We count stock for warehouse operators and build our own field equipment.
Walking the aisles with hand scanners is slow, so we need a warehouse inventory scanning robot that drives along the pallets by itself and photographs them.

1. Volume and cost: 25 robots a year, at about €20,000 each in parts and labour.
2. Reading: from 0.8 m, cover heights of 0.3 to 2.3 m at four pixels per millimetre, while rolling at 0.3 m/s or more. It must also record the shape of each load. Some aisles are unlit.
3. Size: at most 2,300 mm high, 500 mm wide and 600 mm long. It must turn on the spot within a 700 mm circle.
4. Mass: at most 80 kg, so that two people can get it up a van ramp.
5. Floors: travel at 1 m/s on concrete, climb 5% slopes, and keep driving over lips and dips of 3 mm.
6. Energy: 25.6 V nominal, like our other equipment. Four hours' work per charge at an average of 160 W. It recharges unattended within four hours, at a dock that will be designed to suit.
7. Safety: ISO 3691-4 for driverless trucks. A bystander must be able to stop it by hand, and a 250 N blow on the stop control must not overturn it. It must not pitch over when it loses power on a 5% down slope.
8. Recovery: one person can wheel a dead robot out of the aisle.
9. Surroundings: indoors, 5 to 35 °C, with cardboard and concrete dust.
10. Service: battery changed on site in 20 minutes with hand tools. Replacing a damaged cover must not disturb the camera settings.
11. Making: our workshop machines, folds, welds and assembles. Regular suppliers offer casting, moulding in plastics and rubber, printing, thermoforming, stamping, sheet and profile cutting, coating and circuit boards.

# The design

## What has to be seen, and from where

Two metres of height at 4 pixels/mm needs 8,000 pixels in a column. From 0.8 m, one camera would also look 51° up and down, too obliquely for labels.

| Question | Chosen | Rejected, and why |
|---|---|---|
| Covering 2 m of height | three fixed cameras | one camera on a lift: three passes per pallet, plus a moving mast and cable |
| Turning in 700 mm | drive wheels at mid-length | drive wheels at one end: a 600 mm base then sweeps a circle of more than 1.1 m |
| Uneven floor | each drive wheel linked to a front castor by a rocker | six wheels on a rigid frame: a dip under the drive wheels leaves the castors carrying the robot |
| Tower frame | slotted posts with folded bulkheads | welded frame: heat distortion, and a jig for every sensor position |
| Large covers | vacuum-formed sheet | injection moulding: large tools for 25 sets a year |

Each camera has 4,200 × 2,160 pixels, taken as 2.5 µm, and an 8.5 mm lens. Lying on its side it sees 10.5 × 800 / 8.5 = 988 mm of height, at 4.25 pixels/mm. With lenses at 790, 1,337 and 1,830 mm, the cover runs from 296 to 2,324 mm and neighbouring fields overlap by at least 441 mm.

Six strobe boards light the pallet for 0.8 ms. At 0.4 m/s the picture smears by 0.32 mm, or 1.4 pixels. At two flashes a second the robot advances 200 mm between them, against a field 508 mm wide. A 16-beam lidar, its axis along the direction of travel, records the load's shape.

The three scanning cameras, with their strobes and hoods, sit on one folded rail fixed to the bulkheads. The shells touch none of them, so a cover can be changed without resetting a camera.

The depth camera looks at the floor ahead from a hood that stands out of the front strip. In a one-piece hood it would come off with every damaged one. It is therefore screwed to a holder on the top plate, and the hood is a separate frame round it: pull off the front strip, undo two screws, and the camera stays where it is.

## Keeping a tall robot upright

The base is 444 mm wide and about 527 mm long. Its far corners lie 290 mm from the turning centre, so it turns within about 580 mm.

The battery and 9.5 kg of steel ballast, in eight plates, sit low. The tower frame is aluminium because weight up there raises the centre of mass. I budget 65 kg and use 71 kg in the drive and stability sums.

About 59 kg rests on the rocker pivots and rear castors, with its centre 124 mm behind the pivots and 375 mm above them (estimate). The rear castors lift at 9.81 × 124 / 375 = 3.2 m/s², or 2.75 down a 5% slope. A controlled stop is ramped at 1.5. On power loss the spring brakes give 2 × 0.3 N m × 20 / 0.075 m = 160 N, or 2.3 m/s²; gear friction may raise that to 2.6, if the tyres grip.

A level stop button 1.02 m up would take a 250 N blow as 255 N m, enough to overturn the robot. I point the buttons 60° upward, so most of the blow goes into the wheels. About the line where the first wheel lifts, 127 mm from the centre, the blow leaves 125 × 1.02 − 217 × 0.27 = 69 N m. The weight resists with 89 N m (estimate).

## Six wheels, two rockers

Each rocker pivots 90 mm ahead of the drive axle and 80 mm behind its castor's stem. It swings ±4° between rubber buffers. Both pivots stay loaded, so both drive wheels keep pressing on the floor; on a twisted floor one rear castor may lift.

| Drive wheel | Value |
|---|---|
| Needed: 5% slope, 0.5 m/s², 12 N rolling drag | 82 N / 2 × 0.075 m = 3.1 N m |
| Motor and 20:1 gearhead, rated | 0.32 × 20 × 0.86 = 5.5 N m |
| Peak | 12 N m |
| Speed at 150 rpm | 1.18 m/s |
| Outer bearing, with 700 N on one wheel | 700 × 43.5 / 24 = 1,270 N, against about 2,850 N static rating |

The motors stand upright on right-angle gearheads, which keeps the base narrow. Two 6002 bearings carry each axle. The hub is dished over their housing to shorten the overhang.

## Making 25 a year

| Pieces | Material | Process, and what it asks |
|---|---|---|
| Shells, side covers | ABS, 3 mm | vacuum formed, routed; draft and rounded edges |
| End strips, crown, strip ribs | ABS, 3 mm | laser cut; strips and crown bent hot in one direction |
| Bumpers, sills, hoods, stop wells | PA12 | powder printed; bosses and undercuts need no tool |
| Window panes, light lenses | acrylic | laser cut flat |
| Chassis, battery tray | S235 steel | laser cut, folded where needed, the chassis plates tabbed, all welded; pivot holes reamed in line afterwards |
| Deck | 6061-T6, 6 mm | laser cut, tapped |
| Bulkheads, rails, brackets | 5052-H32 | laser cut, folded |
| Posts | 6063-T6 profile, 20 × 20 | sawn, tapped, cross drilled |
| Rockers | 6061-T6 | milled from plate |
| Bearing housings, hubs | 6061-T6 | turned |
| Pivot shaft, axles | C45 steel | turned, seats ground |
| Tyres | natural rubber | moulded onto the hubs |
| Charging contacts | copper, nickel plated | laser cut, countersunk, tapped |

The cost aim rules out hard tooling for the covers, and has me buy motors, gearheads, castors and sensors complete. Spring pins in drilled holes set the bulkhead heights, so the tower needs no assembly jig.

## Power and stopping

The bought units other than the motors add up, at their ratings, to about 99 W, of which the computer takes 50. That leaves 61 W for drives, brakes, lights and losses. A 25.6 V, 30 Ah lithium iron phosphate pack holds 768 Wh: 4.8 hours at 160 W. Four hours use 25 Ah. With all electronics at full rating the 10 A dock contacts would need 25 / (10 − 99 / 25.6) = 4.1 hours to return them, so the computer sleeps on the dock: 25 / (10 − 49 / 25.6) = 3.1 hours, plus the final taper.

A safety scanner looks forward. It and two latching stop buttons trip a safety relay that works without the computer. The relay starts the drivers' quick stop; after one second it removes their torque and power, and the brakes close. A stop from 1.18 m/s takes 0.8 s. Two knobs release the brakes by Bowden wire on a dead robot.

Two fans draw air through a filter mat high on the closed flank and blow it out past the drives.

## Leads through a moving base

Power climbs the tower through one row of grommets and data through another, with a tie at each bulkhead. Motor, brake and encoder leads hang in loops that follow the rockers. The rear bumper's leads part at two couplers.

## Assembly, and the battery's way out

The chassis is welded, reamed and coated. Ballast and motor drivers go in first, then gearmotors, rockers and wheels, then the rest of the power electrics. The tower is built up on the deck, level by level, and the deck is bolted to the chassis. Tower covers come next, then the battery from the rear, then the base covers.

To change the battery, remove both side covers (four screws), the rear bumper (three) and the clamp (two). The tower stays closed.

## Check against the brief

| Need | Verdict |
|---|---|
| 25 a year, €20,000 | not costed; covers without hard tooling, laser-cut metalwork and bought drives serve it; parts and labour must be priced before release |
| 0.3 to 2.3 m at 4 pixels/mm | just missed at the bottom: 296 to 2,324 mm at 4.25 on paper, but focusing at 0.8 m narrows each field by 1%, or 5 mm at each end, and a tilt of 0.2° takes another 4, more than the 4 mm in hand at the bottom; the low camera must be set lower, which the overlap allows, and the cover tested |
| 0.3 m/s while reading, unlit | designed for 0.4 m/s; exposure through the smoked panes to be tested |
| Shape of load | lidar fitted; accuracy to be tested |
| 2,300 × 500 × 600 mm, 700 mm circle | met as drawn: 2,050 × 444 × 527, about 580; to be checked again with the wider stance and the rear safety edge, for which the circle leaves 62 mm behind the nose's corners |
| 80 kg | met by estimate, 65 to 71 kg; the ballast to be added must stop at 80; to be weighed |
| 1 m/s, 5% slope | speed and torque met: 1.18 m/s; 3.1 N m needed of 5.5, or 3.1 × 80 / 71 = 3.5 with the added ballast. Grip not shown: with about 24 kg on the drive wheels (estimate), 82 N needs a coefficient of 0.35, and a ramped stop downhill about 0.55; to be tested on dusty concrete, and more load put on these wheels if they slip |
| 3 mm lips and dips | rockers follow dips; from a standstill at a lip, a castor needs √(25² − 22²) / 22 = 0.54 of its load as push, to be worked out against the grip and tested |
| 25.6 V, 4 h at 160 W | met with a new pack: 4.8 h; below 640 / 768 = 83% of its capacity it falls short, so it must be replaced by then or chosen larger; average draw to be tested |
| Recharge in 4 h | 3.1 h plus taper, with the computer asleep on the dock; to be tested |
| ISO 3691-4 | missed so far: nothing safety-rated guards it backward or where its rear corners swing in a turn, and the scanning flank has no stop button; the rest to be assessed |
| 250 N blow | missed: along the button's axis it holds by estimate, 69 against 89 N m, or 81 at 65 kg; a level 250 N blow would overturn it, so the stance and the buttons' height must change as below |
| Power loss on a down slope | not settled: at 65 kg, 186 N of braking with gear friction and 12 N of drag give 198 / 65 − 0.5 = 2.5 against 2.75 m/s², too close for estimates; the brakes' highest torque and the centre of mass with the added ballast must be worked out, then tested |
| Wheeled by one person | brake releases fitted; to be tested |
| 5 to 35 °C, dust | not shown; air flow and inside temperature at 35 °C to be worked out, then tested with a clogged filter |
| Battery in 20 minutes | nine screws; to be timed |
| Covers leave the cameras alone | met: the three scanning cameras stay on their rail, and the depth camera stays on its holder when its hood comes off; only a blow that breaks the holder itself would move it |

Weak spots (the model that follows doesn't have the wider stance, the added ballast, the lower and third stop buttons, the lowered bottom camera or the rear safety edge yet, and must not be released without them):
- A level sideways shove of about 90 N at 1 m lifts the first wheel. Using the full 500 mm of width would add roughly 20%, at the cost of clearance beside pallets. That must be done, with the castors set further apart still, ballast up to 80 kg and the stop buttons brought down to 0.5 m, until a level 250 N blow on them no longer overturns it: 125 N m, against 80 × 9.81 × 0.18 = 141 if the tipping line comes out to 180 mm (a guess, to be checked on the new layout). Hand controls usually sit at 0.6 m or more, so the reach to these is to be assessed too.
- Both stop buttons are on the closed flank, so someone on the rack side must reach round. A third must go on the scanning flank, no higher than the others; its room under the low window has to be worked out.
- Only rangers without a safety rating guard it backward, so reversing is held to 0.15 m/s. At 1.5 m/s² and 0.1 s of response (a guess) it then stops in 8 + 15 = 23 mm; 0.3 m/s would take 60, too much for an edge in the 62 mm that the turning circle leaves behind the nose. The rear bumper must get a pressure-sensitive safety edge, carried round its corners and wired to the safety relay, with more give than the robot needs to stop, response time included; the dock must clear it. Its place beside the charging nose and its input on the relay have to be worked out.
- The charging socket is rigid, so the dock's plug must float.

design.py (build123d, millimetres) builds the pieces and their assembly, and ends with product, the parts list, where each made piece names the folder of its shop programs. Its other words: bodies: what moves as one, the first standing still; joins: how the copies of a body hold; joints: a tree, each at 0 in the pose drawn; stops: copies that meet at the end of a range; couples: gears, screws, belts and cables; rolls: how it runs on the floor; cables: drawn only; order: each copy with the way it comes from, and how far; show: about six seconds of the product at work; along: threaded on before the wire is fixed; yearly: how many are made in a year; spec: the ratings, loads, sizes and flows of such a product; drives: what moves each axis; unit: two parts of one bought reducer or screw; tolerances: datums, sizes and fits that matter, by piece. Part 1 of 4:

FILE: design.py
"""Warehouse inventory scanning robot: a fixed camera tower on a six-wheel differential base.

It drives toward +y, scans toward +x (its right), and backs onto its dock.
From 0.8 m the three cameras cover heights of 0.3 to 2.3 m, at four pixels a millimetre.
The covers are cut from one skin and share its origin, on the floor between the drive wheels.
"""

import math
from functools import cache

from build123d import *


# ---------------------------------------------------------------- skin
HEIGHT, TOWER_X, TOWER_Y = 2050, 126, 125
CROWN_R, SHOULDER_R, DRAFT = 105, 26, 5
WALL, SEAM, BOND = 3, 1, 0.1
SHELL_X = 73  # inner edge of the flank shells
RIB_X, RIB_FOOT, RIB_BLEND = 141, 58, 19
CROWN_Z, WAIST_Z, BASE_Z = 1930, 1277, 340  # seams
FLARE, KNEE_Z, KNEE_R = 8, 1170, 1500
SLOT_LOW, SLOT_HIGH = 261, 322  # navigation lidar slot
HUB_X, HUB_Z, HUB_R, HUB_LEAN = 215, 284, 108, 4  # flat boss of the light ring
RING_IN, RING_OUT, RING_BRIDGE = 85, 97, 8
COVER_CENTRE, COVER_R = (5, 311), 243  # rim of the side covers
COVER_SCREWS, CUP_WASHER = ((-185, 204), (0, 140)), (14, 0.8)
REAR_SCREWS, FRONT_SCREWS = ((139,), -243, 321), ((62, 124), 251, 246)  # bumper screws: x to each side, y and z of their seats
NOSE_SCREW_Y = -252
SILL_Y = 150
HEM = ((-300, 76), (-185, 76), (-70, 40), (70, 40), (200, 84), (300, 84))  # lower edge of the skirt
NOSE_X, NOSE_Y = 95, -274
NOSE = ((-150, 60), (-238, 60), (NOSE_Y, 102), (NOSE_Y, 216), (-238, 244), (-150, 244))
SCOOP_X, SCOOP = 139, ((-252, 238), (-206, 168), (-158, 56))
VENT_X, VENT_Z, VENT = 114, 150, (84, 10)
SOCKET_Z, SOCKET, SOCKET_DEPTH, CONTACT_X = 190, (134, 30), 26, 42
SOCKET_THROAT, SOCKET_RIB_X, SOCKET_SCREWS, SOCKET_BOSS = (124, 22), 14, (77, 10), 8  # funnel and fixing of the socket
CONTACT, CONTACT_SINK, CONTACT_SCREW_X, EYE_SLOT = (34, 18, 4), 9, 12, 14
EYE_T, EYE_L, EYE_BARREL, EYE_RISE, EYE_WASHER = 0.8, 18, 6, 3.2, 1  # ring terminals of the charging leads
SONARS, SONAR_D, SONAR_L = ((73, -246, 252), (-73, -246, 252), (0, NOSE_Y, 150)), 16, 18
FRONT_SONARS = [(s * 124, 250, 165) for s in (1, -1)]
BARS = ((-246, 302), (252, 207))  # y and z of the rear and front light bars
BAR, BAR_T, DROP, DROP_X, BAR_SCREW_X, BAR_DEPTH = (190, 9), 6, (26, 9), 60, 104, 14
WINDOW, PORT, PORT_WALL, PANE_PLUG_Z, PANE_PLUG_D = (282, 64), (84, 50), 1.5, 1206, 6
WINDOWS = {"Low": (716, 790, (-28, -88)), "Middle": (1288, 1337, (-28, -88)), "Top": (1835, 1830, (80, -80))}  # centre, camera, strobes
LIDAR_Z, LIDAR_D, LIDAR_Y, LIDAR_DOWELS, DOWEL_D = 1710, 103, -117, 88.9, 4
DOWEL_L, DOWEL_LEAD, DIAMOND_LAND, DIAMOND_W, DIAMOND_SHANK, DIAMOND_HOLE = 6, 0.4, 0.8, 3.6, 3, 2.96  # round and diamond pin in the lidar's foot
DEPTH_Y, DEPTH_Z, DEPTH_TILT, DEPTH_CAMERA, DEPTH_PLUG = 153, 1866, 35, (90, 25, 25), -34
STOP_Z, STOP_RISE, STOP_SEAT = (1040, 760), 60, (-20, 48)  # stop buttons in the closed flank, pointing 60 degrees up
WELL_FACE, WELL_FACE_DROP, WELL_D, WELL_COLLAR, WELL_BRIDGE, WELL_SCREW_Z = (80, 210), 13, 88, 56, (60, 20), 14  # their wells
BUTTON_X, BUTTON_DROP, BUTTON_D, BUTTON_L, BEZEL = 19, 100, 16, 28, 2  # on-off, reset and brake releases under them
LOUVRE_Z, LOUVRE = range(1490, 1740, 16), (56, 9)  # air comes in at the closed flank, and the fans blow it out past the drives
FILTER, FILTER_LIP = (62, 262, 6), 2  # mat behind the louvres, and the lip that keeps it in
STRIP_RIB_X, STRIP_RIB, STRIP_RIB_FOOT = 46, 24, 388  # ribs behind the strips

# Plan of a flank: z, x of the rear and front corners, their rounding, shoulder x, y and blend, crest y, flat y
FLANK = [(20, 170, 132, 12, 186, 110, 0.85, 70, 30),
         (80, 165, 136, 12, 189, 138, 0.85, 86, 38),
         (150, 156, 139, 10, 191, 163, 0.85, 102, 54),
         (210, 153, 140, 8, 190, 173, 0.85, 114, 82),
         (284, 153, 139, 8, 190, 176, 0.85, 122, 104),
         (340, 151, 136, 8, 186, 170, 0.85, 114, 94),
         (395, 146, 136, 9, 169, 150, 0.85, 80, 42),
         (450, 141, 136, 10, 152, 126, 0.85, 54, 16),
         (510, 137, 136, 11, 143, 106, 0.85, 46, 16),
         (580, 134, 134, 12, 138, 96, 0.8, 47, 30),
         (700, 131, 132, 14, 135, 80, 0.6, 47, 36),
         (860, 128, 129, 17, 131, 65, 0.35, 45, 35),
         (1000, 127, 127, 21, 128, 60, 0.25, 43, 35),
         (1200, 126, 126, 27, 126, 58, 0.25, 43, 35),
         (1400, 126, 126, 27, 126, 58, 0.25, 43, 35)]
CREST = [*((z, HUB_X + (z - HUB_Z) * math.tan(math.radians(HUB_LEAN))) for z in (20, 80, 140, 180, 340, 378)),
         (398, 221), (450, 200), (510, 169), (565, 148), (630, RIB_X), (1400, RIB_X)]  # z, x of the flank's centre line
REAR = [(20, 150), (80, 196), (150, 230), (230, 246), (290, 246), (BASE_Z, 241.6)]  # z, half length
FRONT = [(20, 228), (85, 241), (160, 250), (240, 252), (290, 248), (BASE_Z, 241.6)]
TOWER_SECTIONS, BASE_SECTIONS = range(200, 1341, 20), range(20, 461, 20)

# ---------------------------------------------------------------- running gear
WHEEL_D, WHEEL_W, TRACK, RIM_D = 150, 40, 340, 130
AXLE_Z, WHEEL_X = WHEEL_D / 2, (TRACK - WHEEL_W) / 2
PIVOT_Y, PIVOT_D, SWING = 90, 12, 4
ROCKER_X, ROCKER_T, ROCKER_R = 105, 25, 41
ROCKER = ((0, ROCKER_R), (186, ROCKER_R), (186, 5), (138, 5), (104, -20), (20, -ROCKER_R), (0, -ROCKER_R))  # from the axle
ROCKER_CORNER, STEM_TAP = 8.5, 20
BUSH_D, BUSH_L, BUSH_FLANGE = 18, 9.1, 2.9  # flange 3 h13
GEAR_SQUARE, GEAR_PILOT, GEAR_PCD, GEAR_BORE = 60, 50, 70, 14  # 60-frame gearhead flange
MOTOR_X, MOTOR_Z, BRAKE_Z, ENCODER_Z, RATIO = 42, 120, 200, 232, 20
MOTOR_FLANGE, MOTOR_SHAFT, MOTOR_FLAT, RELEASE_R = 6, (8, 22), 3.5, 31
BEARING_BORE, BEARING_D, BEARING_W = 15, 32, 9  # 6002
BEARING_X, SHOULDER_D, BORE_GROOVE = (122, 146), 28, (33.7, 1.3)  # DIN 472 groove
LEAD, SLIP = 0.5, 0.03  # lead-in chamfer; clearance of a slip fit
HOUSING_FLANGE, HOUSING_NOSE, HOUSING_L = 8, 42, 28
SPIGOT_D, SPIGOT_L = GEAR_PILOT - 0.04, 13
SPACER_D, SPACER_L = BEARING_D - 0.2, BEARING_X[1] - BEARING_X[0] - BEARING_W
INNER_SPACER = (BEARING_BORE + 0.2, 19)
AXLE_START, AXLE_STEP, COLLAR_X, COLLAR_D, HUB_SEAT, HUB_END = 84, 116, 155, 19, 161, 184
AXLE_END, AXLE_TAP = HUB_END - 0.5, 16
HOUSING_CLIP, HOUSING_LIP = (x - ROCKER_X - ROCKER_T for x in (BEARING_X[0], COLLAR_X))
SEAT_D, CLIP_GROOVE = 15.01, (14.3, 1.1)  # k6 bearing seat, DIN 471 groove
KEY_W, KEY_L, KEY_DEPTH, KEYWAY, KEY_X = 5, 16, 3, 2.3, (96, 172)  # DIN 6885 A
HUB_DISH, HUB_HOLES = 112, (6, 38, 24)
CASTOR_D, CASTOR_H, TRAIL, STEM_L, STEM_ROOM = 50, 80, 20, 15, 11
CASTORS = [(s * x, y) for x, y in ((ROCKER_X + ROCKER_T / 2, 170), (72, -185)) for s in (1, -1)]
BUFFER_ARM, BUFFER, BUFFER_STUD, STOP_PLATE_Z = 60, (25, 10), (6, 10), 131
SHAFT_D, SHAFT_END, SHAFT_GROOVE = PIVOT_D - 0.05, 138, (9, 1.15)
CLIP_X = ROCKER_X + ROCKER_T + BUSH_FLANGE + 0.3

# ---------------------------------------------------------------- chassis and tower frame
PLATE, CHEEK_T, CHEEK_BEND, SHEET, BEND, TAB_PLAY = 8, 4, 5, 2, 2, 0.2
CHEEK_X, CHEEK_REAR, CHEEK_FRONT, CHEEK_FLANGE = 98, -140, 116, 38
FLOOR_Z, FLOOR_REAR, FRONT_SHELF_Z, SHELF_T, SHELF_TAP = 24, -132, 88, 10, 14
TAB, FLOOR_TABS, WALL_TABS, SHELF_TAB = 36, (-72, 78), (180, 270), -95
DECK_Z, DECK_T, DECK_CORNER, DECK_SCREW_X, DECK_SCREW_Y = 324, 6, 12, 124, range(-120, 100, 73)
DECK = ((135, -230), (188, -130), (188, 130), (118, 236))
BATTERY, BATTERY_Y, BATTERY_PLUGS, BATTERY_PLUG_Z, MAT_T = (165, 150, 183), -130, (60, -60, 20, -20), 173, 5  # plus, minus, on-off, CAN
CLAMP_Y, CLAMP_W, CLAMP_RISE, CLAMP_LIP, CLAMP_SCREW_Z = -115, 36, 25, 14, 15
CLAMP_PLAY = 0.3  # at each end of the battery clamp, so that it slides in between the coated cheeks
PAD_W, PAD_T, PAD_LEG, PAD_SQUEEZE = 25, 6, 36, 2
TRAY_RISE, TRAY_RELIEF, PLUG_WELDS, PLUG_WELD_D = 18, 4, (90, 70), 12
BALLAST, BALLAST_HOLES, FLOOR_BALLAST, CHEEK_BALLAST = (88, 88, 20), 25, (46, -88), (-103, 135)  # stacks of two, low and behind the axle
REAR_SHELF = ((60, -244), (88, -216), (88, CHEEK_REAR - 10), (CHEEK_X, CHEEK_REAR), (CHEEK_X, -44))
FRONT_SHELF, STOP_PLATE = ((80, 0), (80, 80), (45, 116)), (2 * BUFFER_ARM + 30, 28)
LINER_Z, LINER, LINER_SCREW_X, LINER_SCREW_Z = 256, ((203, 0), (203, 8), (176, 62), (131, 118), (131, 130)), 75, 274
LUG = 4  # printed flange under a screw head
BUMPER_BOSS, BUMPER_LIP, RAIL_HALF, RAIL_EAR, RAIL_FRONT, RAIL_SCREWS = 5, 9, 146, 30, -208, (112, -219)  # lips that take the bumper screws
LEDGE, LEDGE_Y = (90, 27, LUG), (-237, 225)
BRACKET_X, BRACKET_W, BRACKET_DROP, BRACKET_SCREW = 160, 84, 42, (172, 28)
PILLAR_Y, PILLAR_Z, PILLAR_L, PILLAR_STUD, PILLAR_TAP = 50, 168, 90, 8, 10
POST, POST_AT, POST_L, POST_PORT, POST_TAP = 20, 85, 1590, 4.2, 14
PIN_D, PIN_L, POST_CORE = 3, 18, 7  # spring pins through the posts set the heights
GUSSET, GUSSET_HOLE, NECK = 28, 18, 71  # NECK: half the width of a flange that passes between the posts
LEVELS = {"Computer": 420, "Switch": 920, "Controller": 1450, "Wireless": 1800}  # bulkheads
FIX_DROP, FLANGE_DROP, POST_DROP, POST_EAR, CLEAT_X, RAIL_SCREW_Y = 20, 34, 14, 18, 61, 42
CLEAT_T = 8  # between a cover's inner face and the flange that carries it
PANEL_Z, PANEL_H, PANEL_T, PANEL_SCREW_Z, PANEL_HOLE, PANEL_GRID = 625, 380, 1, 175, 28, (46, 48, 3, 7)
HAT_X, HAT_W, HAT_SCREW_Z = 66, 72, 24  # lidar bracket
DEPTH_SCREWS, DEPTH_POD, DEPTH_POD_SCREW_X, HOOD_SCREW_X = 45, (102, 44), 32, 17.5
CAMERA_RAIL, CAMERA, CAMERA_BRACKET = (390, 1984), (29, 42), (21, 34)
RAIL_W, RAIL_RISE, LENS_HOLE = 116, 16, 36
CAMERA_HOLES, CAMERA_SETBACK, CAMERA_BRACKET_SCREW = (11, 10), 26, (12, 24)
POD_SCREW_Z, STROBE_STANDOFF, STROBE, STROBE_HOLES, STROBE_PLUGS = 128, 25, (50, 40), ((20, 15), (-20, -15)), ((12, 0), (-12, 0))
POD_EAR = (47, 42)  # on a pod's floor; it drops over the camera bracket's two nuts, which locate the pod
LAP_Y, LAP_SCREW_Z = 80, 1289
RING_BOARD, RING_SCREW_R, RING_DEPTH, RING_STUD = (72, 102), 79, 9, (28, 16)
GROMMET_HOLE, RAIL_HOLE, POWER_ROW, DATA_ROW = 28, 14, (60, 45), (60, -45)
TIE_HOLE, TIE_RISE, TIE_REACH, TIE_BAND, BUNDLE_D = 6.4, 12, 23, (4.6, 1.2), 19
CHARGE_LEAD_Z, RETURN_LEAD_Z, CHARGE_TIES, RETURN_TIES = 200, 187, (-70, 20, 100), (-15, 80)
DECK_HOLES = {"right": (160, 102), "left": (-160, 102), "drivers": (-60, 45), "brakes": (-62, 0), "rear": (90, -170),
              "right rear": (160, -84), "left rear": (-160, -84)}
WALL_HOLE_Z = 116
FAN, FAN_Y, FAN_HOLES = (80, 25), 42, 71.5  # 80 mm fan
SCANNER_Y, SCANNER, SCANNER_HEAD, SCANNER_HOLES = 190, (80, 44), (72, 51), 62  # its case stands on the deck, its head hangs into the slot
M3, M4, M5, M6 = 3.4, 4.5, 5.5, 6.6  # clearance holes
CLINCH = {4: (5.4, 7.9, 2), 5: (6.4, 8.7, 2), 6: (8.7, 11, 4)}  # hole, body, height
STANDOFF, INSERT, PILOT, STUD_HOLE = (4.2, 12), (5, 6), 2.3, 10

# ---------------------------------------------------------------- electrics
BOARD_T, BOARD_HOLE = 1.6, 3.2
POWER_BOARD, CONTROL_BOARD, BAR_BOARD, BOARD_EDGE = (180, 110), (110, 70), (220, 36), 5
POWER_PLUGS = {"battery": (-66, -40), "charger": (-1, -40), "contactor": (78, -21), "computer": (56, 36), "switch": (-6, 36), "safety": (-19, 36),
               "base": (-37, 36), "tower": (-55, 36), "lidar": (-72, 36), "converter": (36, 36), "regulated": (15, 36),
               "right driver": (41, -43), "left driver": (67, -43)}
XT60_PITCH, XT30_PITCH = 7.2, 5
CONTROL_PLUGS = {"supply": (-39, 26), **{f"can{k}": (-27 + 10 * k, 26) for k in range(4)}, **{f"sensor{k}": (14 + 12 * k, 26) for k in range(3)},
                 **{f"out{k}": (-39 + 13 * k, -26) for k in range(7)}}
BAR_RISE, BAR_PLUG, RING_PLUG = 5, (83, -8), (0, 79)
UNITS = {"Motor driver": (66, 96, 24, 5, 2), "Main fuse": (50, 24, 44, 1, 1), "Isolator": (56, 50, 44, 1, 1), "Contactor": (56, 44, 44, 1, 2),
         "Converter": (60, 40, 26, 0, 2), "Bumper coupler": (36, 24, 24, 3, 3),
         "Safety relay": (120, 28, 40, 0, 10), "Sounder": (36, 36, 20, 1, 0), "Computer": (110, 105, 64, 7, 0),
         "Network switch": (110, 76, 28, 7, 0), "Lidar interface": (64, 40, 26, 3, 0), "Wireless bridge": (76, 60, 24, 3, 0)}  # length, width, height, sockets on each side
DRIVER_X, DRIVER_Z, SWITCHGEAR_Y, SWITCHGEAR_Z, POWER_BOARD_Z, COUPLER = 48, 200, 72, 250, 192, (-118, 212)
PLAN = {"Converter": (-30, 194), "Safety relay": (0, 134), "Sounder": (-105, -175), "Base board": (0, -165), "Computer": (-38, 0), "Network switch": (-40, 0),
        "Lidar interface": (0, -120), "Tower board": (-25, 0), "Wireless bridge": (-52, 0), "Antenna": (10, 30)}  # on front shelf, deck and bulkheads
UNIT_EAR, PLUG_NOSE, PLUG_BODY, PLUG_COLLAR = 7, (8, 6, 6), (10, 9, 6), 1
PLUG_RISE = PLUG_BODY[2] + PLUG_COLLAR

X, Y, Z = Vector(1, 0, 0), Vector(0, 1, 0), Vector(0, 0, 1)
SIDES = (1, -1)  # right and left, or front and rear
UP, DOWN = (Align.CENTER, Align.CENTER, Align.MIN), (Align.CENTER, Align.CENTER, Align.MAX)
CHEEK_OUT, DECK_TOP, FRAME = CHEEK_X + CHEEK_T, DECK_Z + DECK_T, POST_AT + POST / 2
TOP_Z, POD_X, BATTERY_Z = DECK_TOP + POST_L, FRAME + 2 * SHEET, CASTOR_H + SHELF_T + SHEET + MAT_T
CLAMP_Z, STROBE_X = BATTERY_Z + BATTERY[2] + PAD_T - PAD_SQUEEZE, FRAME + SHEET + STROBE_STANDOFF


# ================================================================ helpers
def tan(degrees):
    return math.tan(math.radians(degrees))


def on(origin, normal=Z, up=None):
    """A place with its z along normal and its y toward up."""
    normal = Vector(normal).normalized()
    up = up or (Y if abs(normal.Z) > 0.99 else Z)
    return Plane(origin, x_dir=up.cross(normal), z_dir=normal).location


def under(place, depth):
    """The far side of a wall of that depth."""
    return place * Pos(0, 0, -depth) * Rot(0, 180, 0)


def corners(x, y):
    return [(i * x, j * y) for i in SIDES for j in SIDES]


def turned(*profile):
    """A solid of revolution about z through (radius, z)."""
    with BuildPart() as part:
        with BuildSketch(Plane.XZ):
            Polygon(*profile, align=None)
        revolve(axis=Axis.Z)
    return part.part


def ring(bore, outside, z0, z1):
    return turned((bore / 2, z0), (outside / 2, z0), (outside / 2, z1), (bore / 2, z1))


def folded(plane, thickness, radius, *middle):
    """The section of a sheet that is folded along the corners of its middle line."""
    points = [Vector(p) for p in middle]
    legs = [(b - a).normalized() for a, b in zip(points, points[1:])]
    pairs = list(zip([legs[0], *legs], [*legs, legs[-1]]))
    faces = {s: [p + Z.cross(a + b) * (s * thickness / 2 / (1 + a.dot(b))) for p, (a, b) in zip(points, pairs)] for s in SIDES}
    with BuildSketch(plane) as section:
        with BuildLine():
            for s in SIDES:
                last = faces[s][0]
                for corner, (a, b) in zip(faces[s][1:-1], pairs[1:-1]):
                    run = (radius + thickness * (s * a.cross(b).Z < 0)) * tan(a.get_angle(b) / 2)
                    Line(last, corner - a * run)
                    last = corner + b * run
                    TangentArc(corner - a * run, last, tangent=a)
                Line(last, faces[s][-1])
            for end in (0, -1):
                Line(faces[1][end], faces[-1][end])
        make_face()
    return section.sketch


def symmetric(half):
    return [*half, *((-x, y) for x, y in reversed(half))]


def holes(piece, d, places, depth=12):
    """Holes along places of the robot, in the coordinates of the piece of that name."""
    back = AT[piece][0].inverse() if piece else Location()
    return [back * at * Solid.make_cylinder(d / 2, 2 * depth, Plane.XY.offset(-depth)) for at in places]


# ================================================================ skin
def through(rows, z):
    """The values of a table at z, on curves that never overshoot its rows."""
    rates = [[(v - u) / (b[0] - a[0]) for u, v in zip(a, b)] for a, b in zip(rows, rows[1:])]
    slopes = [rates[0], *([2 * p * q / (p + q) if p * q > 0 else 0 for p, q in zip(a, b)] for a, b in zip(rates, rates[1:])), rates[-1]]
    k = max(0, sum(row[0] <= z for row in rows[:-1]) - 1)
    h = rows[k + 1][0] - rows[k][0]
    t = (z - rows[k][0]) / h
    return [(1 - t) ** 2 * ((1 + 2 * t) * a + t * h * p) + t * t * ((3 - 2 * t) * b + (t - 1) * h * q)
            for a, b, p, q in zip(rows[k], rows[k + 1], slopes[k], slopes[k + 1])][1:]


def tower_y(z):
    """Half the tower's length: upright above the knee, flared below it."""
    run = KNEE_R * tan(FLARE / 2)
    if z < KNEE_Z - run:
        return TOWER_Y + (KNEE_Z - z) * tan(FLARE)
    return TOWER_Y + KNEE_R - math.sqrt(KNEE_R ** 2 - max(KNEE_Z + run - z, 0) ** 2)


def plan(z, x0, draft):
    """The poles of a flank's plan at z, from the rear edge at x0 round to the front edge."""
    rear_x, front_x, rounding, shoulder_x, shoulder_y, blend, crest_y, flat_y = through(FLANK, z)
    crest_x, = through(CREST, z)
    halves = []
    for end, corner_x, table in ((-1, rear_x, REAR), (1, front_x, FRONT)):
        half = through(table, z)[0] if z < BASE_Z else tower_y(z)
        edge, corner = (Vector(x, end * (half - (x - SHELL_X) * tan(draft)), z) for x in (x0, corner_x))
        shoulder, crest, flat = Vector(shoulder_x, end * shoulder_y, z), Vector(crest_x, end * crest_y, z), Vector(crest_x, end * flat_y, z)
        before, after = (corner + (p - corner).normalized() * rounding for p in (edge, shoulder))
        slope = (shoulder + crest) / 2
        poles = [edge + (before - edge) * t for t in (0, 0.4, 0.8)]
        for a, b, c, steps in ((before, corner, after, (0, 0.25, 0.5, 0.75, 1)),
                               (shoulder + (after - shoulder) * blend, shoulder, slope, (0, 0.35, 0.7)),
                               (slope, crest, flat, (0, 0.3, 0.65))):
            poles += [a * (1 - t) ** 2 + b * 2 * t * (1 - t) + c * t * t for t in steps]
        halves.append(poles + [Vector(crest_x, end * flat_y * t, z) for t in (1, 0.85, 0.4)])
    return halves[0] + halves[1][::-1]


def flank_section(z, depth, x0, draft):
    """The plan at z, depth under the skin."""
    poles, above, below = (plan(z + step, x0, draft) for step in (0, 2, -2))
    legs = [(b - a).normalized() for a, b in zip(poles, poles[1:])]
    normals = [-Y, *((a + b).cross(Z).normalized() for a, b in zip(legs, legs[1:])), Y]
    poles = [p - n * depth * math.hypot(1, n.dot(a - b) / 4) for p, n, a, b in zip(poles, normals, above, below)]
    spans = len(poles) - 3
    curve = Edge.make_bspline(poles, [0] * 3 + list(range(spans + 1)) + [spans] * 3, 3)
    return Face(Wire([curve, Edge.make_line(poles[-1], poles[0])]))


@cache
def tower_flank(depth, x0):
    """The flared flank of the lower tower."""
    with BuildPart() as part:
        loft([flank_section(z, depth, x0, DRAFT) for z in TOWER_SECTIONS])
    return part.part


@cache
def base_flank(depth):
    """The right half of the base."""
    with BuildPart() as part:
        loft([flank_section(z, depth, -10 - depth, 0) for z in BASE_SECTIONS])
    return part.part


@cache
def head_flank(depth, x0):
    """The arched flank of the upper tower, with its rib."""
    less, foot = depth + (x0 - SHELL_X) * tan(DRAFT), KNEE_Z - 200
    arch = WINDOWS["Top"][0] + (WINDOW[0] - WINDOW[1]) / 2
    with BuildPart() as part:
        with BuildSketch(Plane.YZ.offset(x0)) as outline:
            with Locations((0, foot)):
                Rectangle(2 * (TOWER_Y - less), HEIGHT - less - foot, align=(Align.CENTER, Align.MIN))
            fillet(outline.vertices().group_by(Axis.Y)[-1], CROWN_R - less)
        extrude(amount=TOWER_X - depth - x0, taper=DRAFT)
        fillet(part.faces().sort_by(Axis.X)[-1].edges(), SHOULDER_R - depth)
        with BuildSketch(Plane.YZ.offset(TOWER_X - depth)):
            with Locations((0, (arch + KNEE_Z) / 2)):
                SlotCenterToCenter(arch - KNEE_Z, 2 * (RIB_FOOT - depth * tan(22.5)), rotation=90)
        extrude(amount=RIB_X - TOWER_X, taper=45)
        fillet(part.faces().sort_by(Axis.X)[-1].edges(), RIB_BLEND - depth)
        fillet(part.faces().filter_by(Axis.X).sort_by(Axis.X)[-2].inner_wires()[0].edges(), RIB_BLEND + depth)
    return part.part


@cache
def skirt_body(depth):
    """Half the base with its rear scoop and docking nose."""
    with BuildPart() as scoop:
        with BuildSketch(Plane.YZ.offset(NOSE_X - 30)):
            with BuildLine():
                ThreePointArc(*SCOOP)
                Polyline(SCOOP[-1], (-300, SCOOP[-1][1]), (-300, SCOOP[0][1]), SCOOP[0])
            make_face()
            if depth:
                offset(amount=depth, kind=Kind.INTERSECTION)
        extrude(amount=SCOOP_X + depth - NOSE_X + 30, dir=X)
        fillet(scoop.edges().filter_by(GeomType.CIRCLE).sort_by(Axis.X)[-1], 14 + depth)
    with BuildPart() as nose:
        with BuildSketch(Plane.YZ.offset(-5)) as side:
            Polygon(*NOSE, align=None)
            if depth:
                offset(amount=-depth, kind=Kind.INTERSECTION)
            fillet(side.vertices(), 16 - depth)
        extrude(amount=NOSE_X - depth + 5, dir=X)
        fillet(nose.faces().sort_by(Axis.X)[-1].edges(), 12 - depth)
    with BuildPart() as part:
        add(base_flank(depth))
        add(scoop.part, mode=Mode.SUBTRACT)
        add(nose.part)
    return part.part


def on_base(y, z, side=1):
    """A place on the base's flank, square to it."""
    point, normal = max(base_flank(0).find_intersection_points(Axis((0, y, z), X)), key=lambda hit: hit[0].X)
    return on((side * point.X, y, z), (side * normal.X, normal.Y, normal.Z))


def on_end(end, z, depth=WALL + CLEAT_T):
    """A place at height z, depth behind the middle of a strip; its z points out."""
    lean = math.radians(FLARE if z < KNEE_Z else 0)
    return on((0, end * (tower_y(z) - depth / math.cos(lean)), z), (0, end * math.cos(lean), math.sin(lean)))


def on_hub(side, depth=0):
    """The centre of a light ring, depth under the skin."""
    return on((side * HUB_X, 0, HUB_Z), (side, 0, -tan(HUB_LEAN))) * Pos(0, 0, -depth)


def cover_outline():
    """A side cover, seen from the side."""
    with BuildSketch() as outline:
        with Locations(COVER_CENTRE):
            Circle(COVER_R)
        Polygon((-300, BASE_Z - SEAM), (0, BASE_Z - SEAM), (0, SLOT_LOW), (300, SLOT_LOW), (300, 600), (-300, 600), align=None, mode=Mode.SUBTRACT)
        with Locations((0, HUB_Z)):
            Circle(HUB_R)
        fillet([v for v in outline.vertices() if abs(v.X) < HUB_R and round(v.Y) in (BASE_Z - SEAM, SLOT_LOW)], 20)
    return outline.sketch


def hub_notch():
    """What the lower shell leaves free for the side cover."""
    with BuildSketch() as notch:
        with Locations((0, HUB_Z)):
            Circle(HUB_R + 2 * SEAM)
        with Locations((0, BASE_Z + SEAM)):
            Rectangle(300, 200, align=Align.MAX)
        fillet([v for v in notch.vertices() if abs(v.X) < HUB_R and round(v.Y) == BASE_Z + SEAM], 18)
    return notch.sketch


def well_outline(grow):
    """The face of a stop well."""
    with BuildSketch() as outline:
        with Locations((0, -WELL_FACE_DROP)):
            RectangleRounded(WELL_FACE[0] + 2 * grow, WELL_FACE[1] + 2 * grow, 18 + grow)
    return outline.sketch


def flank_openings(side):
    """Windows in the scanning flank; stop wells and the air inlet in the closed one"""
    with BuildSketch() as openings:
        if side > 0:
            with Locations([(0, z) for z, _, _ in WINDOWS.values()]):
                SlotOverall(WINDOW[0] + SEAM, WINDOW[1] + SEAM, rotation=90)
        else:
            with Locations([(0, z) for z in STOP_Z]):
                add(well_outline(SEAM))
            with Locations([(0, z) for z in LOUVRE_Z]):
                SlotOverall(*LOUVRE)
    return openings.sketch


def bar_outline(grow):
    """A light bar with its two drops."""
    with BuildSketch() as outline:
        SlotOverall(BAR[0] + 2 * grow, BAR[1] + 2 * grow)
        with Locations([(s * DROP_X, -6) for s in SIDES]):
            RectangleRounded(DROP[1] + 2 * grow, DROP[0] + 2 * grow, 2 + grow)
    return outline.sketch


def ring_arcs(grow):
    """The four arcs of a light ring."""
    with BuildSketch() as arcs:
        Circle(RING_OUT + grow)
        Circle(RING_IN - grow, mode=Mode.SUBTRACT)
        for s in SIDES:
            Rectangle(3 * RING_OUT, RING_BRIDGE - 2 * grow, rotation=45 * s, mode=Mode.SUBTRACT)
        fillet([v for v in arcs.vertices() if abs(v.Y) > 1], 4 + grow)
    return arcs.sketch


def ring_openings():
    """The side cover's openings for the lenses, seen from the side."""
    return Pos(0, HUB_Z) * ring_arcs(SEAM / 2)


# ================================================================ where each copy stands
def on_axle(side, x, y=0):
    return on((side * x, y, AXLE_Z), X * side)


def board_holes(size):
    """A screw at each corner, and on a long board two more in the middle."""
    x, y = (side / 2 - BOARD_EDGE for side in size)
    return corners(x, y) + [(0, s * y) for s in SIDES if size == POWER_BOARD]


def ears(*units):
    """The screw holes of boxed units, on the face that carries them."""
    return [at * Pos(s * (UNITS[name][0] / 2 + UNIT_EAR), 0) for name in units for at in AT[name] for s in SIDES]


def sockets(name):
    """Where the leads leave a unit's plugs, in its own coordinates."""
    if name == "Camera":
        return [under(Pos(s * CAMERA[0] / 4, 0), CAMERA[1] + PLUG_RISE) for s in SIDES]
    if name == "Battery":
        return [on((x, -BATTERY[1] / 2 - PLUG_RISE, BATTERY_PLUG_Z), -Y) for x in BATTERY_PLUGS]
    if name == "Navigation lidar":
        return [Pos(s * SCANNER[0] / 4, -SCANNER[0] / 4, SCANNER[1] + PLUG_RISE) for s in SIDES]
    if name == "Front sonar":
        return [under(Location(), SONAR_L + PLUG_RISE)]
    length, width, height, *counts = UNITS[name]
    return [on(((k + 0.5) * length / n - length / 2, s * (width / 2 + PLUG_RISE), height / 2), Y * s) for s, n in zip(SIDES, counts) for k in range(n)]


def cover_nuts(level, x=CLEAT_X, ends=SIDES):
    return [on_end(end, level - FIX_DROP) * Rot(0, 0, turn) * Pos(x, 0) for turn in (0, 180) for end in ends]


def side_holes(level, y, sides=SIDES):
    return [on((side * (FRAME + SHEET), s * y, level - POST_DROP), X * side) for side in sides for s in SIDES]


def bumper_screws(xs, y, z):
    return [on((s * x, y, z), Y * y) for x in xs for s in SIDES]


def pins(edge, way):
    """A pin in each of the two posts on that side, under an edge at that height."""
    return [on(way * (POST_AT - POST_CORE / 2) + Z.cross(way) * s * POST_AT + Z * (edge - PIN_D / 2), way) for s in SIDES]


def lifted(places, by):
    return [at * Pos(0, 0, by) for at in places]


AT = {}

# chassis
AT["Floor plate"] = [Pos(0, 0, FLOOR_Z)]
AT["Right cheek"], AT["Left cheek"] = [Pos(CHEEK_X, 0, 0)], [Pos(-CHEEK_X, 0, 0)]
AT["Rear shelf"], AT["Front shelf"] = [Pos(0, 0, CASTOR_H)], [Pos(0, CHEEK_FRONT, FRONT_SHELF_Z)]
AT["Front wall"] = [on((0, CHEEK_FRONT, 0), -Y)]
AT["Stop plate"] = [on((s * CHEEK_OUT, PIVOT_Y, STOP_PLATE_Z), Z, X * s) for s in SIDES]
AT["Battery tray"], AT["Battery mat"], AT["Battery"] = ([Pos(0, BATTERY_Y, BATTERY_Z - drop)] for drop in (MAT_T + SHEET, MAT_T, 0))
AT["Battery clamp"], AT["Battery pad"] = [Pos(0, CLAMP_Y, CLAMP_Z)], [Pos(0, CLAMP_Y, CLAMP_Z - PAD_T)]
AT["Clamp screw"] = [on((s * CHEEK_OUT, CLAMP_Y, CLAMP_Z + CLAMP_SCREW_Z), X * s) for s in SIDES]
AT["Clamp nut"] = [under(at, CHEEK_T + CLAMP_PLAY + SHEET) for at in AT["Clamp screw"]]
FLOOR_STACKS = [Pos(s * FLOOR_BALLAST[0], FLOOR_BALLAST[1], FLOOR_Z + PLATE) for s in SIDES]
CHEEK_STACKS = [on((s * CHEEK_OUT, *CHEEK_BALLAST), X * s) for s in SIDES]
AT["Ballast plate"] = FLOOR_STACKS + [at * Rot(0, 0, 90) for at in lifted(FLOOR_STACKS, BALLAST[2])] + CHEEK_STACKS + lifted(CHEEK_STACKS, BALLAST[2])
AT["Ballast screw"] = [under(at * Pos(s * BALLAST_HOLES, 0), PLATE) for at in FLOOR_STACKS for s in SIDES]
AT["Side ballast screw"] = [at * Pos(s * BALLAST_HOLES, 0, 2 * BALLAST[2]) for at in CHEEK_STACKS for s in SIDES]
AT["Ballast nut"] = [under(at, 2 * BALLAST[2] + CHEEK_T) for at in AT["Side ballast screw"]]
AT["Deck"] = [Pos(0, 0, DECK_Z)]
AT["Deck screw"] = [Pos(s * DECK_SCREW_X, y, DECK_TOP) for s in SIDES for y in DECK_SCREW_Y]
AT["Deck nut"] = [under(at, DECK_T + CHEEK_T) for at in AT["Deck screw"]]
AT["Wall grommet"] = [on((0, CHEEK_FRONT - CHEEK_T, WALL_HOLE_Z), Y)]
AT["Lead tie"] = [on((s * CHEEK_OUT, y, z), X * s) for s, z, ys in ((1, CHARGE_LEAD_Z, CHARGE_TIES), (-1, CHARGE_LEAD_Z, CHARGE_TIES), (-1, RETURN_LEAD_Z, RETURN_TIES))
                  for y in ys]
AT["Deck grommet"] = [Pos(x, y, DECK_Z) for x, y in DECK_HOLES.values()]
AT["Bay liner"] = [Pos(0, CHEEK_FRONT, LINER_Z)]
AT["Liner screw"] = [on((x, CHEEK_FRONT + SHEET, LINER_SCREW_Z), Y) for x in (-LINER_SCREW_X, 0, LINER_SCREW_X)]
AT["Bumper rail"] = [Pos(0, 0, DECK_TOP)]
AT["Bumper rail screw"] = [Pos(s * RAIL_SCREWS[0], RAIL_SCREWS[1], DECK_TOP + SHEET) for s in SIDES]
AT["Cover bracket"] = [Pos(0, 0, DECK_TOP) * Rot(0, 0, turn) for turn in (0, 180)]
AT["Bracket screw"] = [at * Pos(BRACKET_SCREW[0], s * BRACKET_SCREW[1], SHEET) for at in AT["Cover bracket"] for s in SIDES]

# running gear
AT["Pivot shaft"] = [on_axle(1, 0, PIVOT_Y)]
AT["Pivot clip"] = [on_axle(s, CLIP_X, PIVOT_Y) for s in SIDES]
AT["Rocker"] = [on_axle(1, x, 0) for x in (ROCKER_X, -ROCKER_X - ROCKER_T)]
AT["Pivot bush"] = [face for at in AT["Rocker"] for face in (at * Pos(PIVOT_Y, 0, ROCKER_T), under(at * Pos(PIVOT_Y, 0), 0))]
AT["Rocker buffer"] = [on((x, PIVOT_Y + s * BUFFER_ARM, STOP_PLATE_Z), -Z) for x, _ in CASTORS[:2] for s in SIDES]
AT["Gearhead"] = AT["Gearhead output"] = [on_axle(s, ROCKER_X) for s in SIDES]
AT["Motor stator"] = AT["Motor rotor"] = AT["Gearhead input"] = [Pos(s * MOTOR_X, 0, MOTOR_Z) * Rot(0, 0, 90 - 90 * s) for s in SIDES]
AT["Motor brake"], AT["Motor encoder"] = (lifted(AT["Motor stator"], z - MOTOR_Z) for z in (BRAKE_Z, ENCODER_Z))
AT["Motor screw"] = [at * Rot(0, 0, turn) * Pos(GEAR_PCD / 2, 0, MOTOR_FLANGE) for at in AT["Motor stator"] for turn in range(45, 360, 90)]
AT["Bearing housing"] = [on_axle(s, ROCKER_X + ROCKER_T) for s in SIDES]
AT["Housing screw"] = [at * Rot(0, 0, turn) * Pos(GEAR_PCD / 2, 0, HOUSING_FLANGE) for at in AT["Bearing housing"] for turn in range(45, 360, 90)]
AT["Bearing outer"] = AT["Bearing inner"] = [on_axle(s, x) for s in SIDES for x in BEARING_X]
AT["Bearing spacer"] = AT["Inner spacer"] = [on_axle(s, BEARING_X[0] + BEARING_W) for s in SIDES]
AT["Axle"] = [on_axle(s, AXLE_START) for s in SIDES]
AT["Axle circlip"] = [on_axle(s, BEARING_X[0] - 1) for s in SIDES]
AT["Housing circlip"] = [on_axle(s, BEARING_X[0] - 1.2) for s in SIDES]
AT["Key"] = [on((s * x, 0, AXLE_Z + d / 2 - KEY_DEPTH)) for s in SIDES for x, d in zip(KEY_X, (GEAR_BORE, BEARING_BORE))]
AT["Wheel hub"] = AT["Tyre"] = [on_axle(s, WHEEL_X) for s in SIDES]
AT["Wheel washer"] = [on_axle(s, HUB_END) for s in SIDES]
AT["Wheel screw"] = lifted(AT["Wheel washer"], 2)
AT["Castor stem"] = AT["Castor fork"] = [Pos(x, y) * Rot(0, 0, 180) for x, y in CASTORS]
AT["Castor wheel"] = [at * on((0, -TRAIL, CASTOR_D / 2), X) for at in AT["Castor fork"]]

# tower frame
AT["Post"] = [Pos(x, y, DECK_TOP) for x, y in corners(POST_AT, POST_AT)]
AT["Post foot screw"] = [under(at, DECK_T) for at in AT["Post"]]
AT["Post head screw"] = lifted(AT["Post"], POST_L + SHEET)
AT["Gusset"] = [on((x, y, DECK_TOP), Z, Y * y) for x, y in corners(POST_AT, FRAME)]
AT["Gusset foot screw"] = [at * Pos(0, GUSSET_HOLE, SHEET) for at in AT["Gusset"]]
AT["Gusset screw"] = [at * on((0, SHEET, GUSSET_HOLE), Y) for at in AT["Gusset"]]
AT.update({f"{name} bulkhead": [Pos(0, 0, z)] for name, z in LEVELS.items()})
AT["Top plate"] = [Pos(0, 0, TOP_Z)]
AT["Bulkhead screw"] = [at for z in LEVELS.values() for at in side_holes(z, POST_AT)]
AT["Bulkhead grommet"] = [Pos(x, y, z) for z in LEVELS.values() for x, y in (POWER_ROW, DATA_ROW)]
AT["Harness tie"] = [on((x - TIE_REACH, y, z), -Z, X) for z in LEVELS.values() for x, y in (POWER_ROW, DATA_ROW)]
AT["Shear panel"] = [on(way * FRAME + Z * PANEL_Z, way) for way in (Y, -Y, -X)]
AT["Panel screw"] = [at * Pos(s * POST_AT, k * PANEL_SCREW_Z, PANEL_T) for at in AT["Shear panel"] for s in SIDES for k in (-1, 0, 1)]
AT["Lidar bracket"] = [on((0, -FRAME, LIDAR_Z), -Y)]
AT["Lidar bracket screw"] = [AT["Lidar bracket"][0] * Pos(x, y, SHEET) for x, y in corners(POST_AT, HAT_SCREW_Z)]
AT["Stop well"] = [on((-FRAME - panel, 0, z), -X) for z, panel in zip(STOP_Z, (0, PANEL_T))]
AT["Well screw"] = [at * Pos(x, y, LUG) for at in AT["Stop well"] for x, y in corners(POST_AT, WELL_SCREW_Z)]
AT["Slot nut"] = sorted(lifted(AT["Gusset screw"] + AT["Bulkhead screw"] + AT["Lidar bracket screw"], -SHEET) + lifted(AT["Panel screw"], -PANEL_T)
                        + lifted(AT["Well screw"][:4], -LUG) + lifted(AT["Well screw"][4:], -LUG - PANEL_T), key=lambda at: round(at.position.Z))
AT["Level pin"] = [at for z in LEVELS.values() for s in SIDES for at in pins(z - POST_DROP - POST_EAR / 2, X * s)]
AT["Bracket pin"] = [at for z in STOP_Z for at in pins(z - WELL_BRIDGE[0] / 2, -X)] + pins(LIDAR_Z - HAT_W / 2, -Y)

# optics
AT["Camera rail"] = [on((FRAME + SHEET, 0, CAMERA_RAIL[0]), X)]
AT["Rail screw"] = lifted([at for z in LEVELS.values() for at in side_holes(z, RAIL_SCREW_Y, (1,))], SHEET)
AT["Rail nut"] = [under(at, 2 * SHEET) for at in AT["Rail screw"]]
AT["Camera"] = AT["Lens"] = AT["Lens glass"] = [on((FRAME, 0, z), X, Y) for _, z, _ in WINDOWS.values()]
AT["Camera bracket"] = [on((FRAME + SHEET, CAMERA[0] / 2, z), Y, -Z) for _, z, _ in WINDOWS.values()]
AT["Camera screw"] = [at * Pos(x - CAMERA_SETBACK, y, SHEET) for at in AT["Camera bracket"] for x, y in corners(*CAMERA_HOLES)]
AT["Camera bracket screw"] = [at * on((-SHEET, s * CAMERA_BRACKET_SCREW[0], CAMERA_BRACKET_SCREW[1]), -X) for at in AT["Camera bracket"] for s in SIDES]
AT["Camera bracket nut"] = [under(at, 2 * SHEET) for at in AT["Camera bracket screw"]]
AT.update({f"{name} {piece}": [on((x, 0, z), X)] for name, (z, _, _) in WINDOWS.items() for piece, x in (("pod", POD_X), ("pane", RIB_X - WALL))})
AT["Port pane"] = [on((RIB_X - WALL, 0, z), X) for _, z, _ in WINDOWS.values()]
AT["Pane plug"] = [on((RIB_X, 0, PANE_PLUG_Z), X)]
AT["Pod screw"] = [under(AT[f"{name} pod"][0] * Pos(0, s * POD_SCREW_Z), SHEET) for name in WINDOWS for s in SIDES]
AT["Pod insert"] = lifted(AT["Pod screw"], -SHEET)
AT["Strobe board"] = [on((STROBE_X, 0, z + rise), X, -Y) for z, _, strobes in WINDOWS.values() for rise in strobes]
AT["Strobe screw"] = [at * Pos(x, y, BOARD_T) for at in AT["Strobe board"] for x, y in STROBE_HOLES]
AT["Strobe standoff"] = lifted(AT["Strobe screw"], -BOARD_T - STROBE_STANDOFF)
AT["Rail grommet"] = [at * Pos(x, y, -STROBE_STANDOFF) for at in AT["Strobe board"] for x, y in STROBE_PLUGS]
AT["Lidar base"] = AT["Lidar window"] = AT["Lidar cap"] = [on((0, LIDAR_Y, LIDAR_Z), -Y)]
AT["Lidar screw"] = [under(AT["Lidar base"][0], SHEET)]
AT["Lidar dowel"], AT["Diamond pin"] = ([AT["Lidar base"][0] * Pos(s * LIDAR_DOWELS / 2, 0, -SHEET)] for s in SIDES)
AT["Lidar collar"] = [on((0, -TOWER_Y, LIDAR_Z), -Y)]
AT["Depth camera pod"] = AT["Depth camera hood"] = [on((0, TOWER_Y, DEPTH_Z), Y)]
AT["Depth camera"] = AT["Depth camera glass"] = [on((0, DEPTH_Y, DEPTH_Z), (0, 1, -tan(DEPTH_TILT)))]
AT["Depth camera screw"] = [under(AT["Depth camera"][0] * Pos(0, s * DEPTH_SCREWS / 2), DEPTH_CAMERA[2] + SHEET) for s in SIDES]
AT["Depth pod screw"] = lifted(cover_nuts(TOP_Z, DEPTH_POD_SCREW_X, (1,)), LUG)
AT["Hood screw"] = [AT["Depth camera"][0] * Pos(s * HOOD_SCREW_X, 0, WALL - DEPTH_CAMERA[2]) for s in SIDES]
AT["Navigation lidar"] = [Pos(0, SCANNER_Y, DECK_TOP)]
AT["Navigation lidar screw"] = [under(AT["Navigation lidar"][0] * Pos(x, y), DECK_T) for x, y in corners(SCANNER_HOLES / 2, SCANNER_HOLES / 2)]
AT["Sonar"], AT["Front sonar"] = [on(point, -Y) for point in SONARS], [on(point, Y) for point in FRONT_SONARS]

# electrics
AT["Motor driver"] = [on((s * DRIVER_X, CHEEK_FRONT - CHEEK_T, DRIVER_Z), -Y) for s in SIDES]
AT["Main fuse"], AT["Isolator"] = ([on((CHEEK_OUT, y, SWITCHGEAR_Z), X, Y)] for y in (0, SWITCHGEAR_Y))
AT["Contactor"] = [on((-CHEEK_OUT, SWITCHGEAR_Y, SWITCHGEAR_Z), -X)]
AT["Converter"] = [Pos(*PLAN["Converter"], FRONT_SHELF_Z + PLATE)]
AT["Bumper coupler"] = [on((s * CHEEK_OUT, *COUPLER), X * s, Y) for s in SIDES]
AT["Safety relay"], AT["Sounder"] = ([Pos(*PLAN[name], DECK_TOP)] for name in ("Safety relay", "Sounder"))
AT["Computer"] = [on((*PLAN["Computer"], LEVELS["Computer"] + SHEET), Z, X)]
AT["Network switch"] = [on((*PLAN["Network switch"], LEVELS["Switch"] + SHEET), Z, X)]
AT["Lidar interface"] = [Pos(*PLAN["Lidar interface"], LEVELS["Switch"] + SHEET)]
AT["Wireless bridge"] = [on((*PLAN["Wireless bridge"], LEVELS["Wireless"] + SHEET), Z, X)]
TOWER_UNITS = ("Computer", "Network switch", "Lidar interface", "Wireless bridge")
PLUGS = [(name, k, at * place) for name in (*UNITS, "Camera", "Battery", "Navigation lidar", "Front sonar") for k, at in enumerate(AT[name]) for place in sockets(name)]
AT["Plug"] = [at for _, _, at in PLUGS]
AT["Unit screw"] = lifted(ears(*UNITS), SHEET)
AT["Unit nut"] = [under(at, SHEET) for at in ears(*TOWER_UNITS)]
AT["Power board"] = [on((0, CHEEK_FRONT - CHEEK_T + STANDOFF[1], POWER_BOARD_Z), Y)]
AT["Control board"] = [on((*PLAN["Base board"], DECK_Z + STANDOFF[1])), on((*PLAN["Tower board"], LEVELS["Controller"] + STANDOFF[1]), Z, X)]
AT["Board screw"] = [at * Pos(x, y, BOARD_T) for name, size in (("Power board", POWER_BOARD), ("Control board", CONTROL_BOARD))
                     for at in AT[name] for x, y in board_holes(size)]
AT["Standoff"] = lifted(AT["Board screw"], -BOARD_T - STANDOFF[1])
AT["Fan"] = [Pos(0, s * FAN_Y, DECK_TOP) for s in SIDES]
AT["Fan screw"] = [at * Pos(x, y, FAN[1]) for at in AT["Fan"] for x, y in corners(FAN_HOLES / 2, FAN_HOLES / 2)]
AT["Antenna"] = [Pos(PLAN["Antenna"][0], s * PLAN["Antenna"][1], TOP_Z + SHEET) for s in SIDES]
AT["Antenna nut"] = [under(at, SHEET) for at in AT["Antenna"]]
AT["Stop button"] = [at * Pos(0, *STOP_SEAT) * Rot(-STOP_RISE, 0, 0) for at in AT["Stop well"]]
AT["Stop contact block"] = [under(at, LUG) for at in AT["Stop button"]]
BUTTONS = [at * Pos(s * BUTTON_X, -BUTTON_DROP, RIB_X - FRAME) for at in AT["Stop well"] for s in SIDES]
AT["Reset button"], AT["Power button"], AT["Release knob"] = BUTTONS[:1], BUTTONS[1:2], BUTTONS[2:]
AT["Button nut"] = [under(at, WALL) for at in BUTTONS]
AT["Charging socket"] = [on((0, NOSE_Y + WALL, SOCKET_Z), Y)]
AT["Socket screw"] = [AT["Charging socket"][0] * Pos(x, y, SOCKET_BOSS + WALL) for x, y in corners(*SOCKET_SCREWS)]
AT["Charging contact"] = [under(AT["Charging socket"][0] * Pos(s * CONTACT_X, 0), -SOCKET_DEPTH) for s in (-1, 1)]
AT["Contact screw"] = lifted(AT["Charging contact"], CONTACT[2])
AT["Pad screw"] = [under(at * Pos(s * CONTACT_SCREW_X, 0), WALL) for at in AT["Charging contact"] for s in SIDES]
AT["Ring terminal"] = [under(at, 0) for at in AT["Charging contact"]]
AT["Contact washer"] = lifted(AT["Ring terminal"], EYE_T)
AT["Contact nut"] = lifted(AT["Contact washer"], EYE_WASHER)

# covers
AT["Cleat"] = [at for z in LEVELS.values() for at in cover_nuts(z)]
AT["Cleat screw"] = lifted(AT["Cleat"], LUG)
AT["Crown screw"] = lifted(cover_nuts(TOP_Z), LUG)
AT["Cover nut"] = [under(at, LUG + SHEET) for at in AT["Cleat screw"] + AT["Crown screw"] + AT["Depth pod screw"]]
AT["Crown"] = [Pos(0, 0, CROWN_Z)]
AT["Crown rib"] = [Pos(s * CLEAT_X, 0, CROWN_Z) for s in SIDES]
AT["Stud grommet"] = ([on_end(end, z - FIX_DROP) for end in SIDES for z in LEVELS.values()]
                      + [on_hub(side, WALL + CLEAT_T + BOND) * Pos(s * RING_STUD[0], RING_STUD[1]) for side in SIDES for s in SIDES])
AT["Ball stud"] = lifted(AT["Stud grommet"], CLEAT_T)
AT["Lap screw"] = [on((x, y, LAP_SCREW_Z), X * x) for x, y in corners(TOWER_X, LAP_Y)]
AT["Lap tab"] = AT["Lap insert"] = lifted(AT["Lap screw"], -WALL - BOND)
COVER_HOLES = [on_base(y, z, side) for side in SIDES for y, z in COVER_SCREWS]
AT["Cup washer"] = COVER_HOLES[::2]
AT["Cover screw"] = [at * Pos(0, 0, washer) for at, washer in zip(COVER_HOLES, (CUP_WASHER[1], 0) * 2)]
AT["Cover insert"] = lifted(COVER_HOLES, -WALL - BOND)
AT["Pillar"] = [on((x, y, PILLAR_Z), X * x) for x, y in corners(CHEEK_OUT, PILLAR_Y)]
AT["Pillar nut"] = [under(at, CHEEK_T) for at in AT["Pillar"]]
AT["Sill screw"] = lifted(AT["Pillar"], PILLAR_L + LUG)
AT["Rear bumper screw"], AT["Front bumper screw"] = bumper_screws(*REAR_SCREWS), bumper_screws(*FRONT_SCREWS)
AT["Bumper nut"] = [under(at, BUMPER_BOSS + SHEET) for at in AT["Rear bumper screw"] + AT["Front bumper screw"]]
AT["Skirt screw"] = [on((0, NOSE_SCREW_Y, CASTOR_H + SHELF_T / 2), -Y)]
AT["Front strip rib"] = AT["Rear strip rib"] = [Pos(s * STRIP_RIB_X, 0) for s in SIDES]
AT["Filter holder"] = AT["Filter mat"] = [on((WALL + BOND - RIB_X, 0, (LOUVRE_Z[0] + LOUVRE_Z[-1]) / 2), X)]
AT["Light bar"] = [on((0, y, z), Y * y) for y, z in BARS]
AT["Bar board"] = [at * Pos(0, -BAR_RISE, -BAR_DEPTH - BOARD_T) for at in AT["Light bar"]]
AT["Bar screw"] = [under(at * Pos(s * BAR_SCREW_X, 0), 0) for at in AT["Bar board"] for s in SIDES]
AT["Ring carrier"] = [on_hub(s, WALL + BOND) for s in SIDES]
AT["Ring lens"] = [at * Rot(0, 0, turn) for at in AT["Ring carrier"] for turn in range(0, 360, 90)]
AT["Ring board"] = lifted(AT["Ring carrier"], -RING_DEPTH - BOARD_T)
AT["Ring screw"] = [under(at * Rot(0, 0, turn) * Pos(RING_SCREW_R, 0), 0) for at in AT["Ring board"] for turn in range(45, 360, 90)]

# ================================================================ covers
def upper_shell(side):
    with BuildPart() as part:
        add(head_flank(0, SHELL_X))
        add(head_flank(WALL, SHELL_X - 8), mode=Mode.SUBTRACT)
        split(bisect_by=Plane.XY.offset(WAIST_Z + SEAM))
        extrude(Plane.YZ * flank_openings(side), HUB_X, dir=X, mode=Mode.SUBTRACT)
        add(holes(None, M4, AT["Lap screw"][:2]), mode=Mode.SUBTRACT)
        if side < 0:
            mirror(about=Plane.YZ, mode=Mode.REPLACE)
    return part.part


def make_right_upper_shell():
    return upper_shell(1)


def make_left_upper_shell():
    return upper_shell(-1)


@cache
def lower_shell_blank():
    with BuildPart() as part:
        add(tower_flank(0, SHELL_X))
        with Locations((0, 0, SLOT_HIGH)):
            Box(600, 600, WAIST_Z - SEAM - SLOT_HIGH, align=UP, mode=Mode.INTERSECT)
        add(tower_flank(WALL, SHELL_X - 8), mode=Mode.SUBTRACT)
        extrude(Plane.YZ * hub_notch(), 300, dir=X, mode=Mode.SUBTRACT)
    return part.part


def lower_shell(side):
    with BuildPart() as part:
        add(lower_shell_blank())
        extrude(Plane.YZ * flank_openings(side), HUB_X, dir=X, mode=Mode.SUBTRACT)
        if side < 0:
            mirror(about=Plane.YZ, mode=Mode.REPLACE)
    return part.part


def make_right_lower_shell():
    return lower_shell(1)


def make_left_lower_shell():
    return lower_shell(-1)


@cache
def make_right_side_cover():
    with BuildPart() as part:
        add(base_flank(0))
        extrude(Plane.YZ * cover_outline(), 300, dir=X, mode=Mode.INTERSECT)
        add(base_flank(WALL), mode=Mode.SUBTRACT)
        extrude(Plane.YZ * ring_openings(), 300, dir=X, mode=Mode.SUBTRACT)
        add(holes(None, M4, AT["Cover screw"][:2]), mode=Mode.SUBTRACT)
    return part.part


def make_left_side_cover():
    with BuildPart() as part:
        mirror(make_right_side_cover(), about=Plane.YZ)
    return part.part
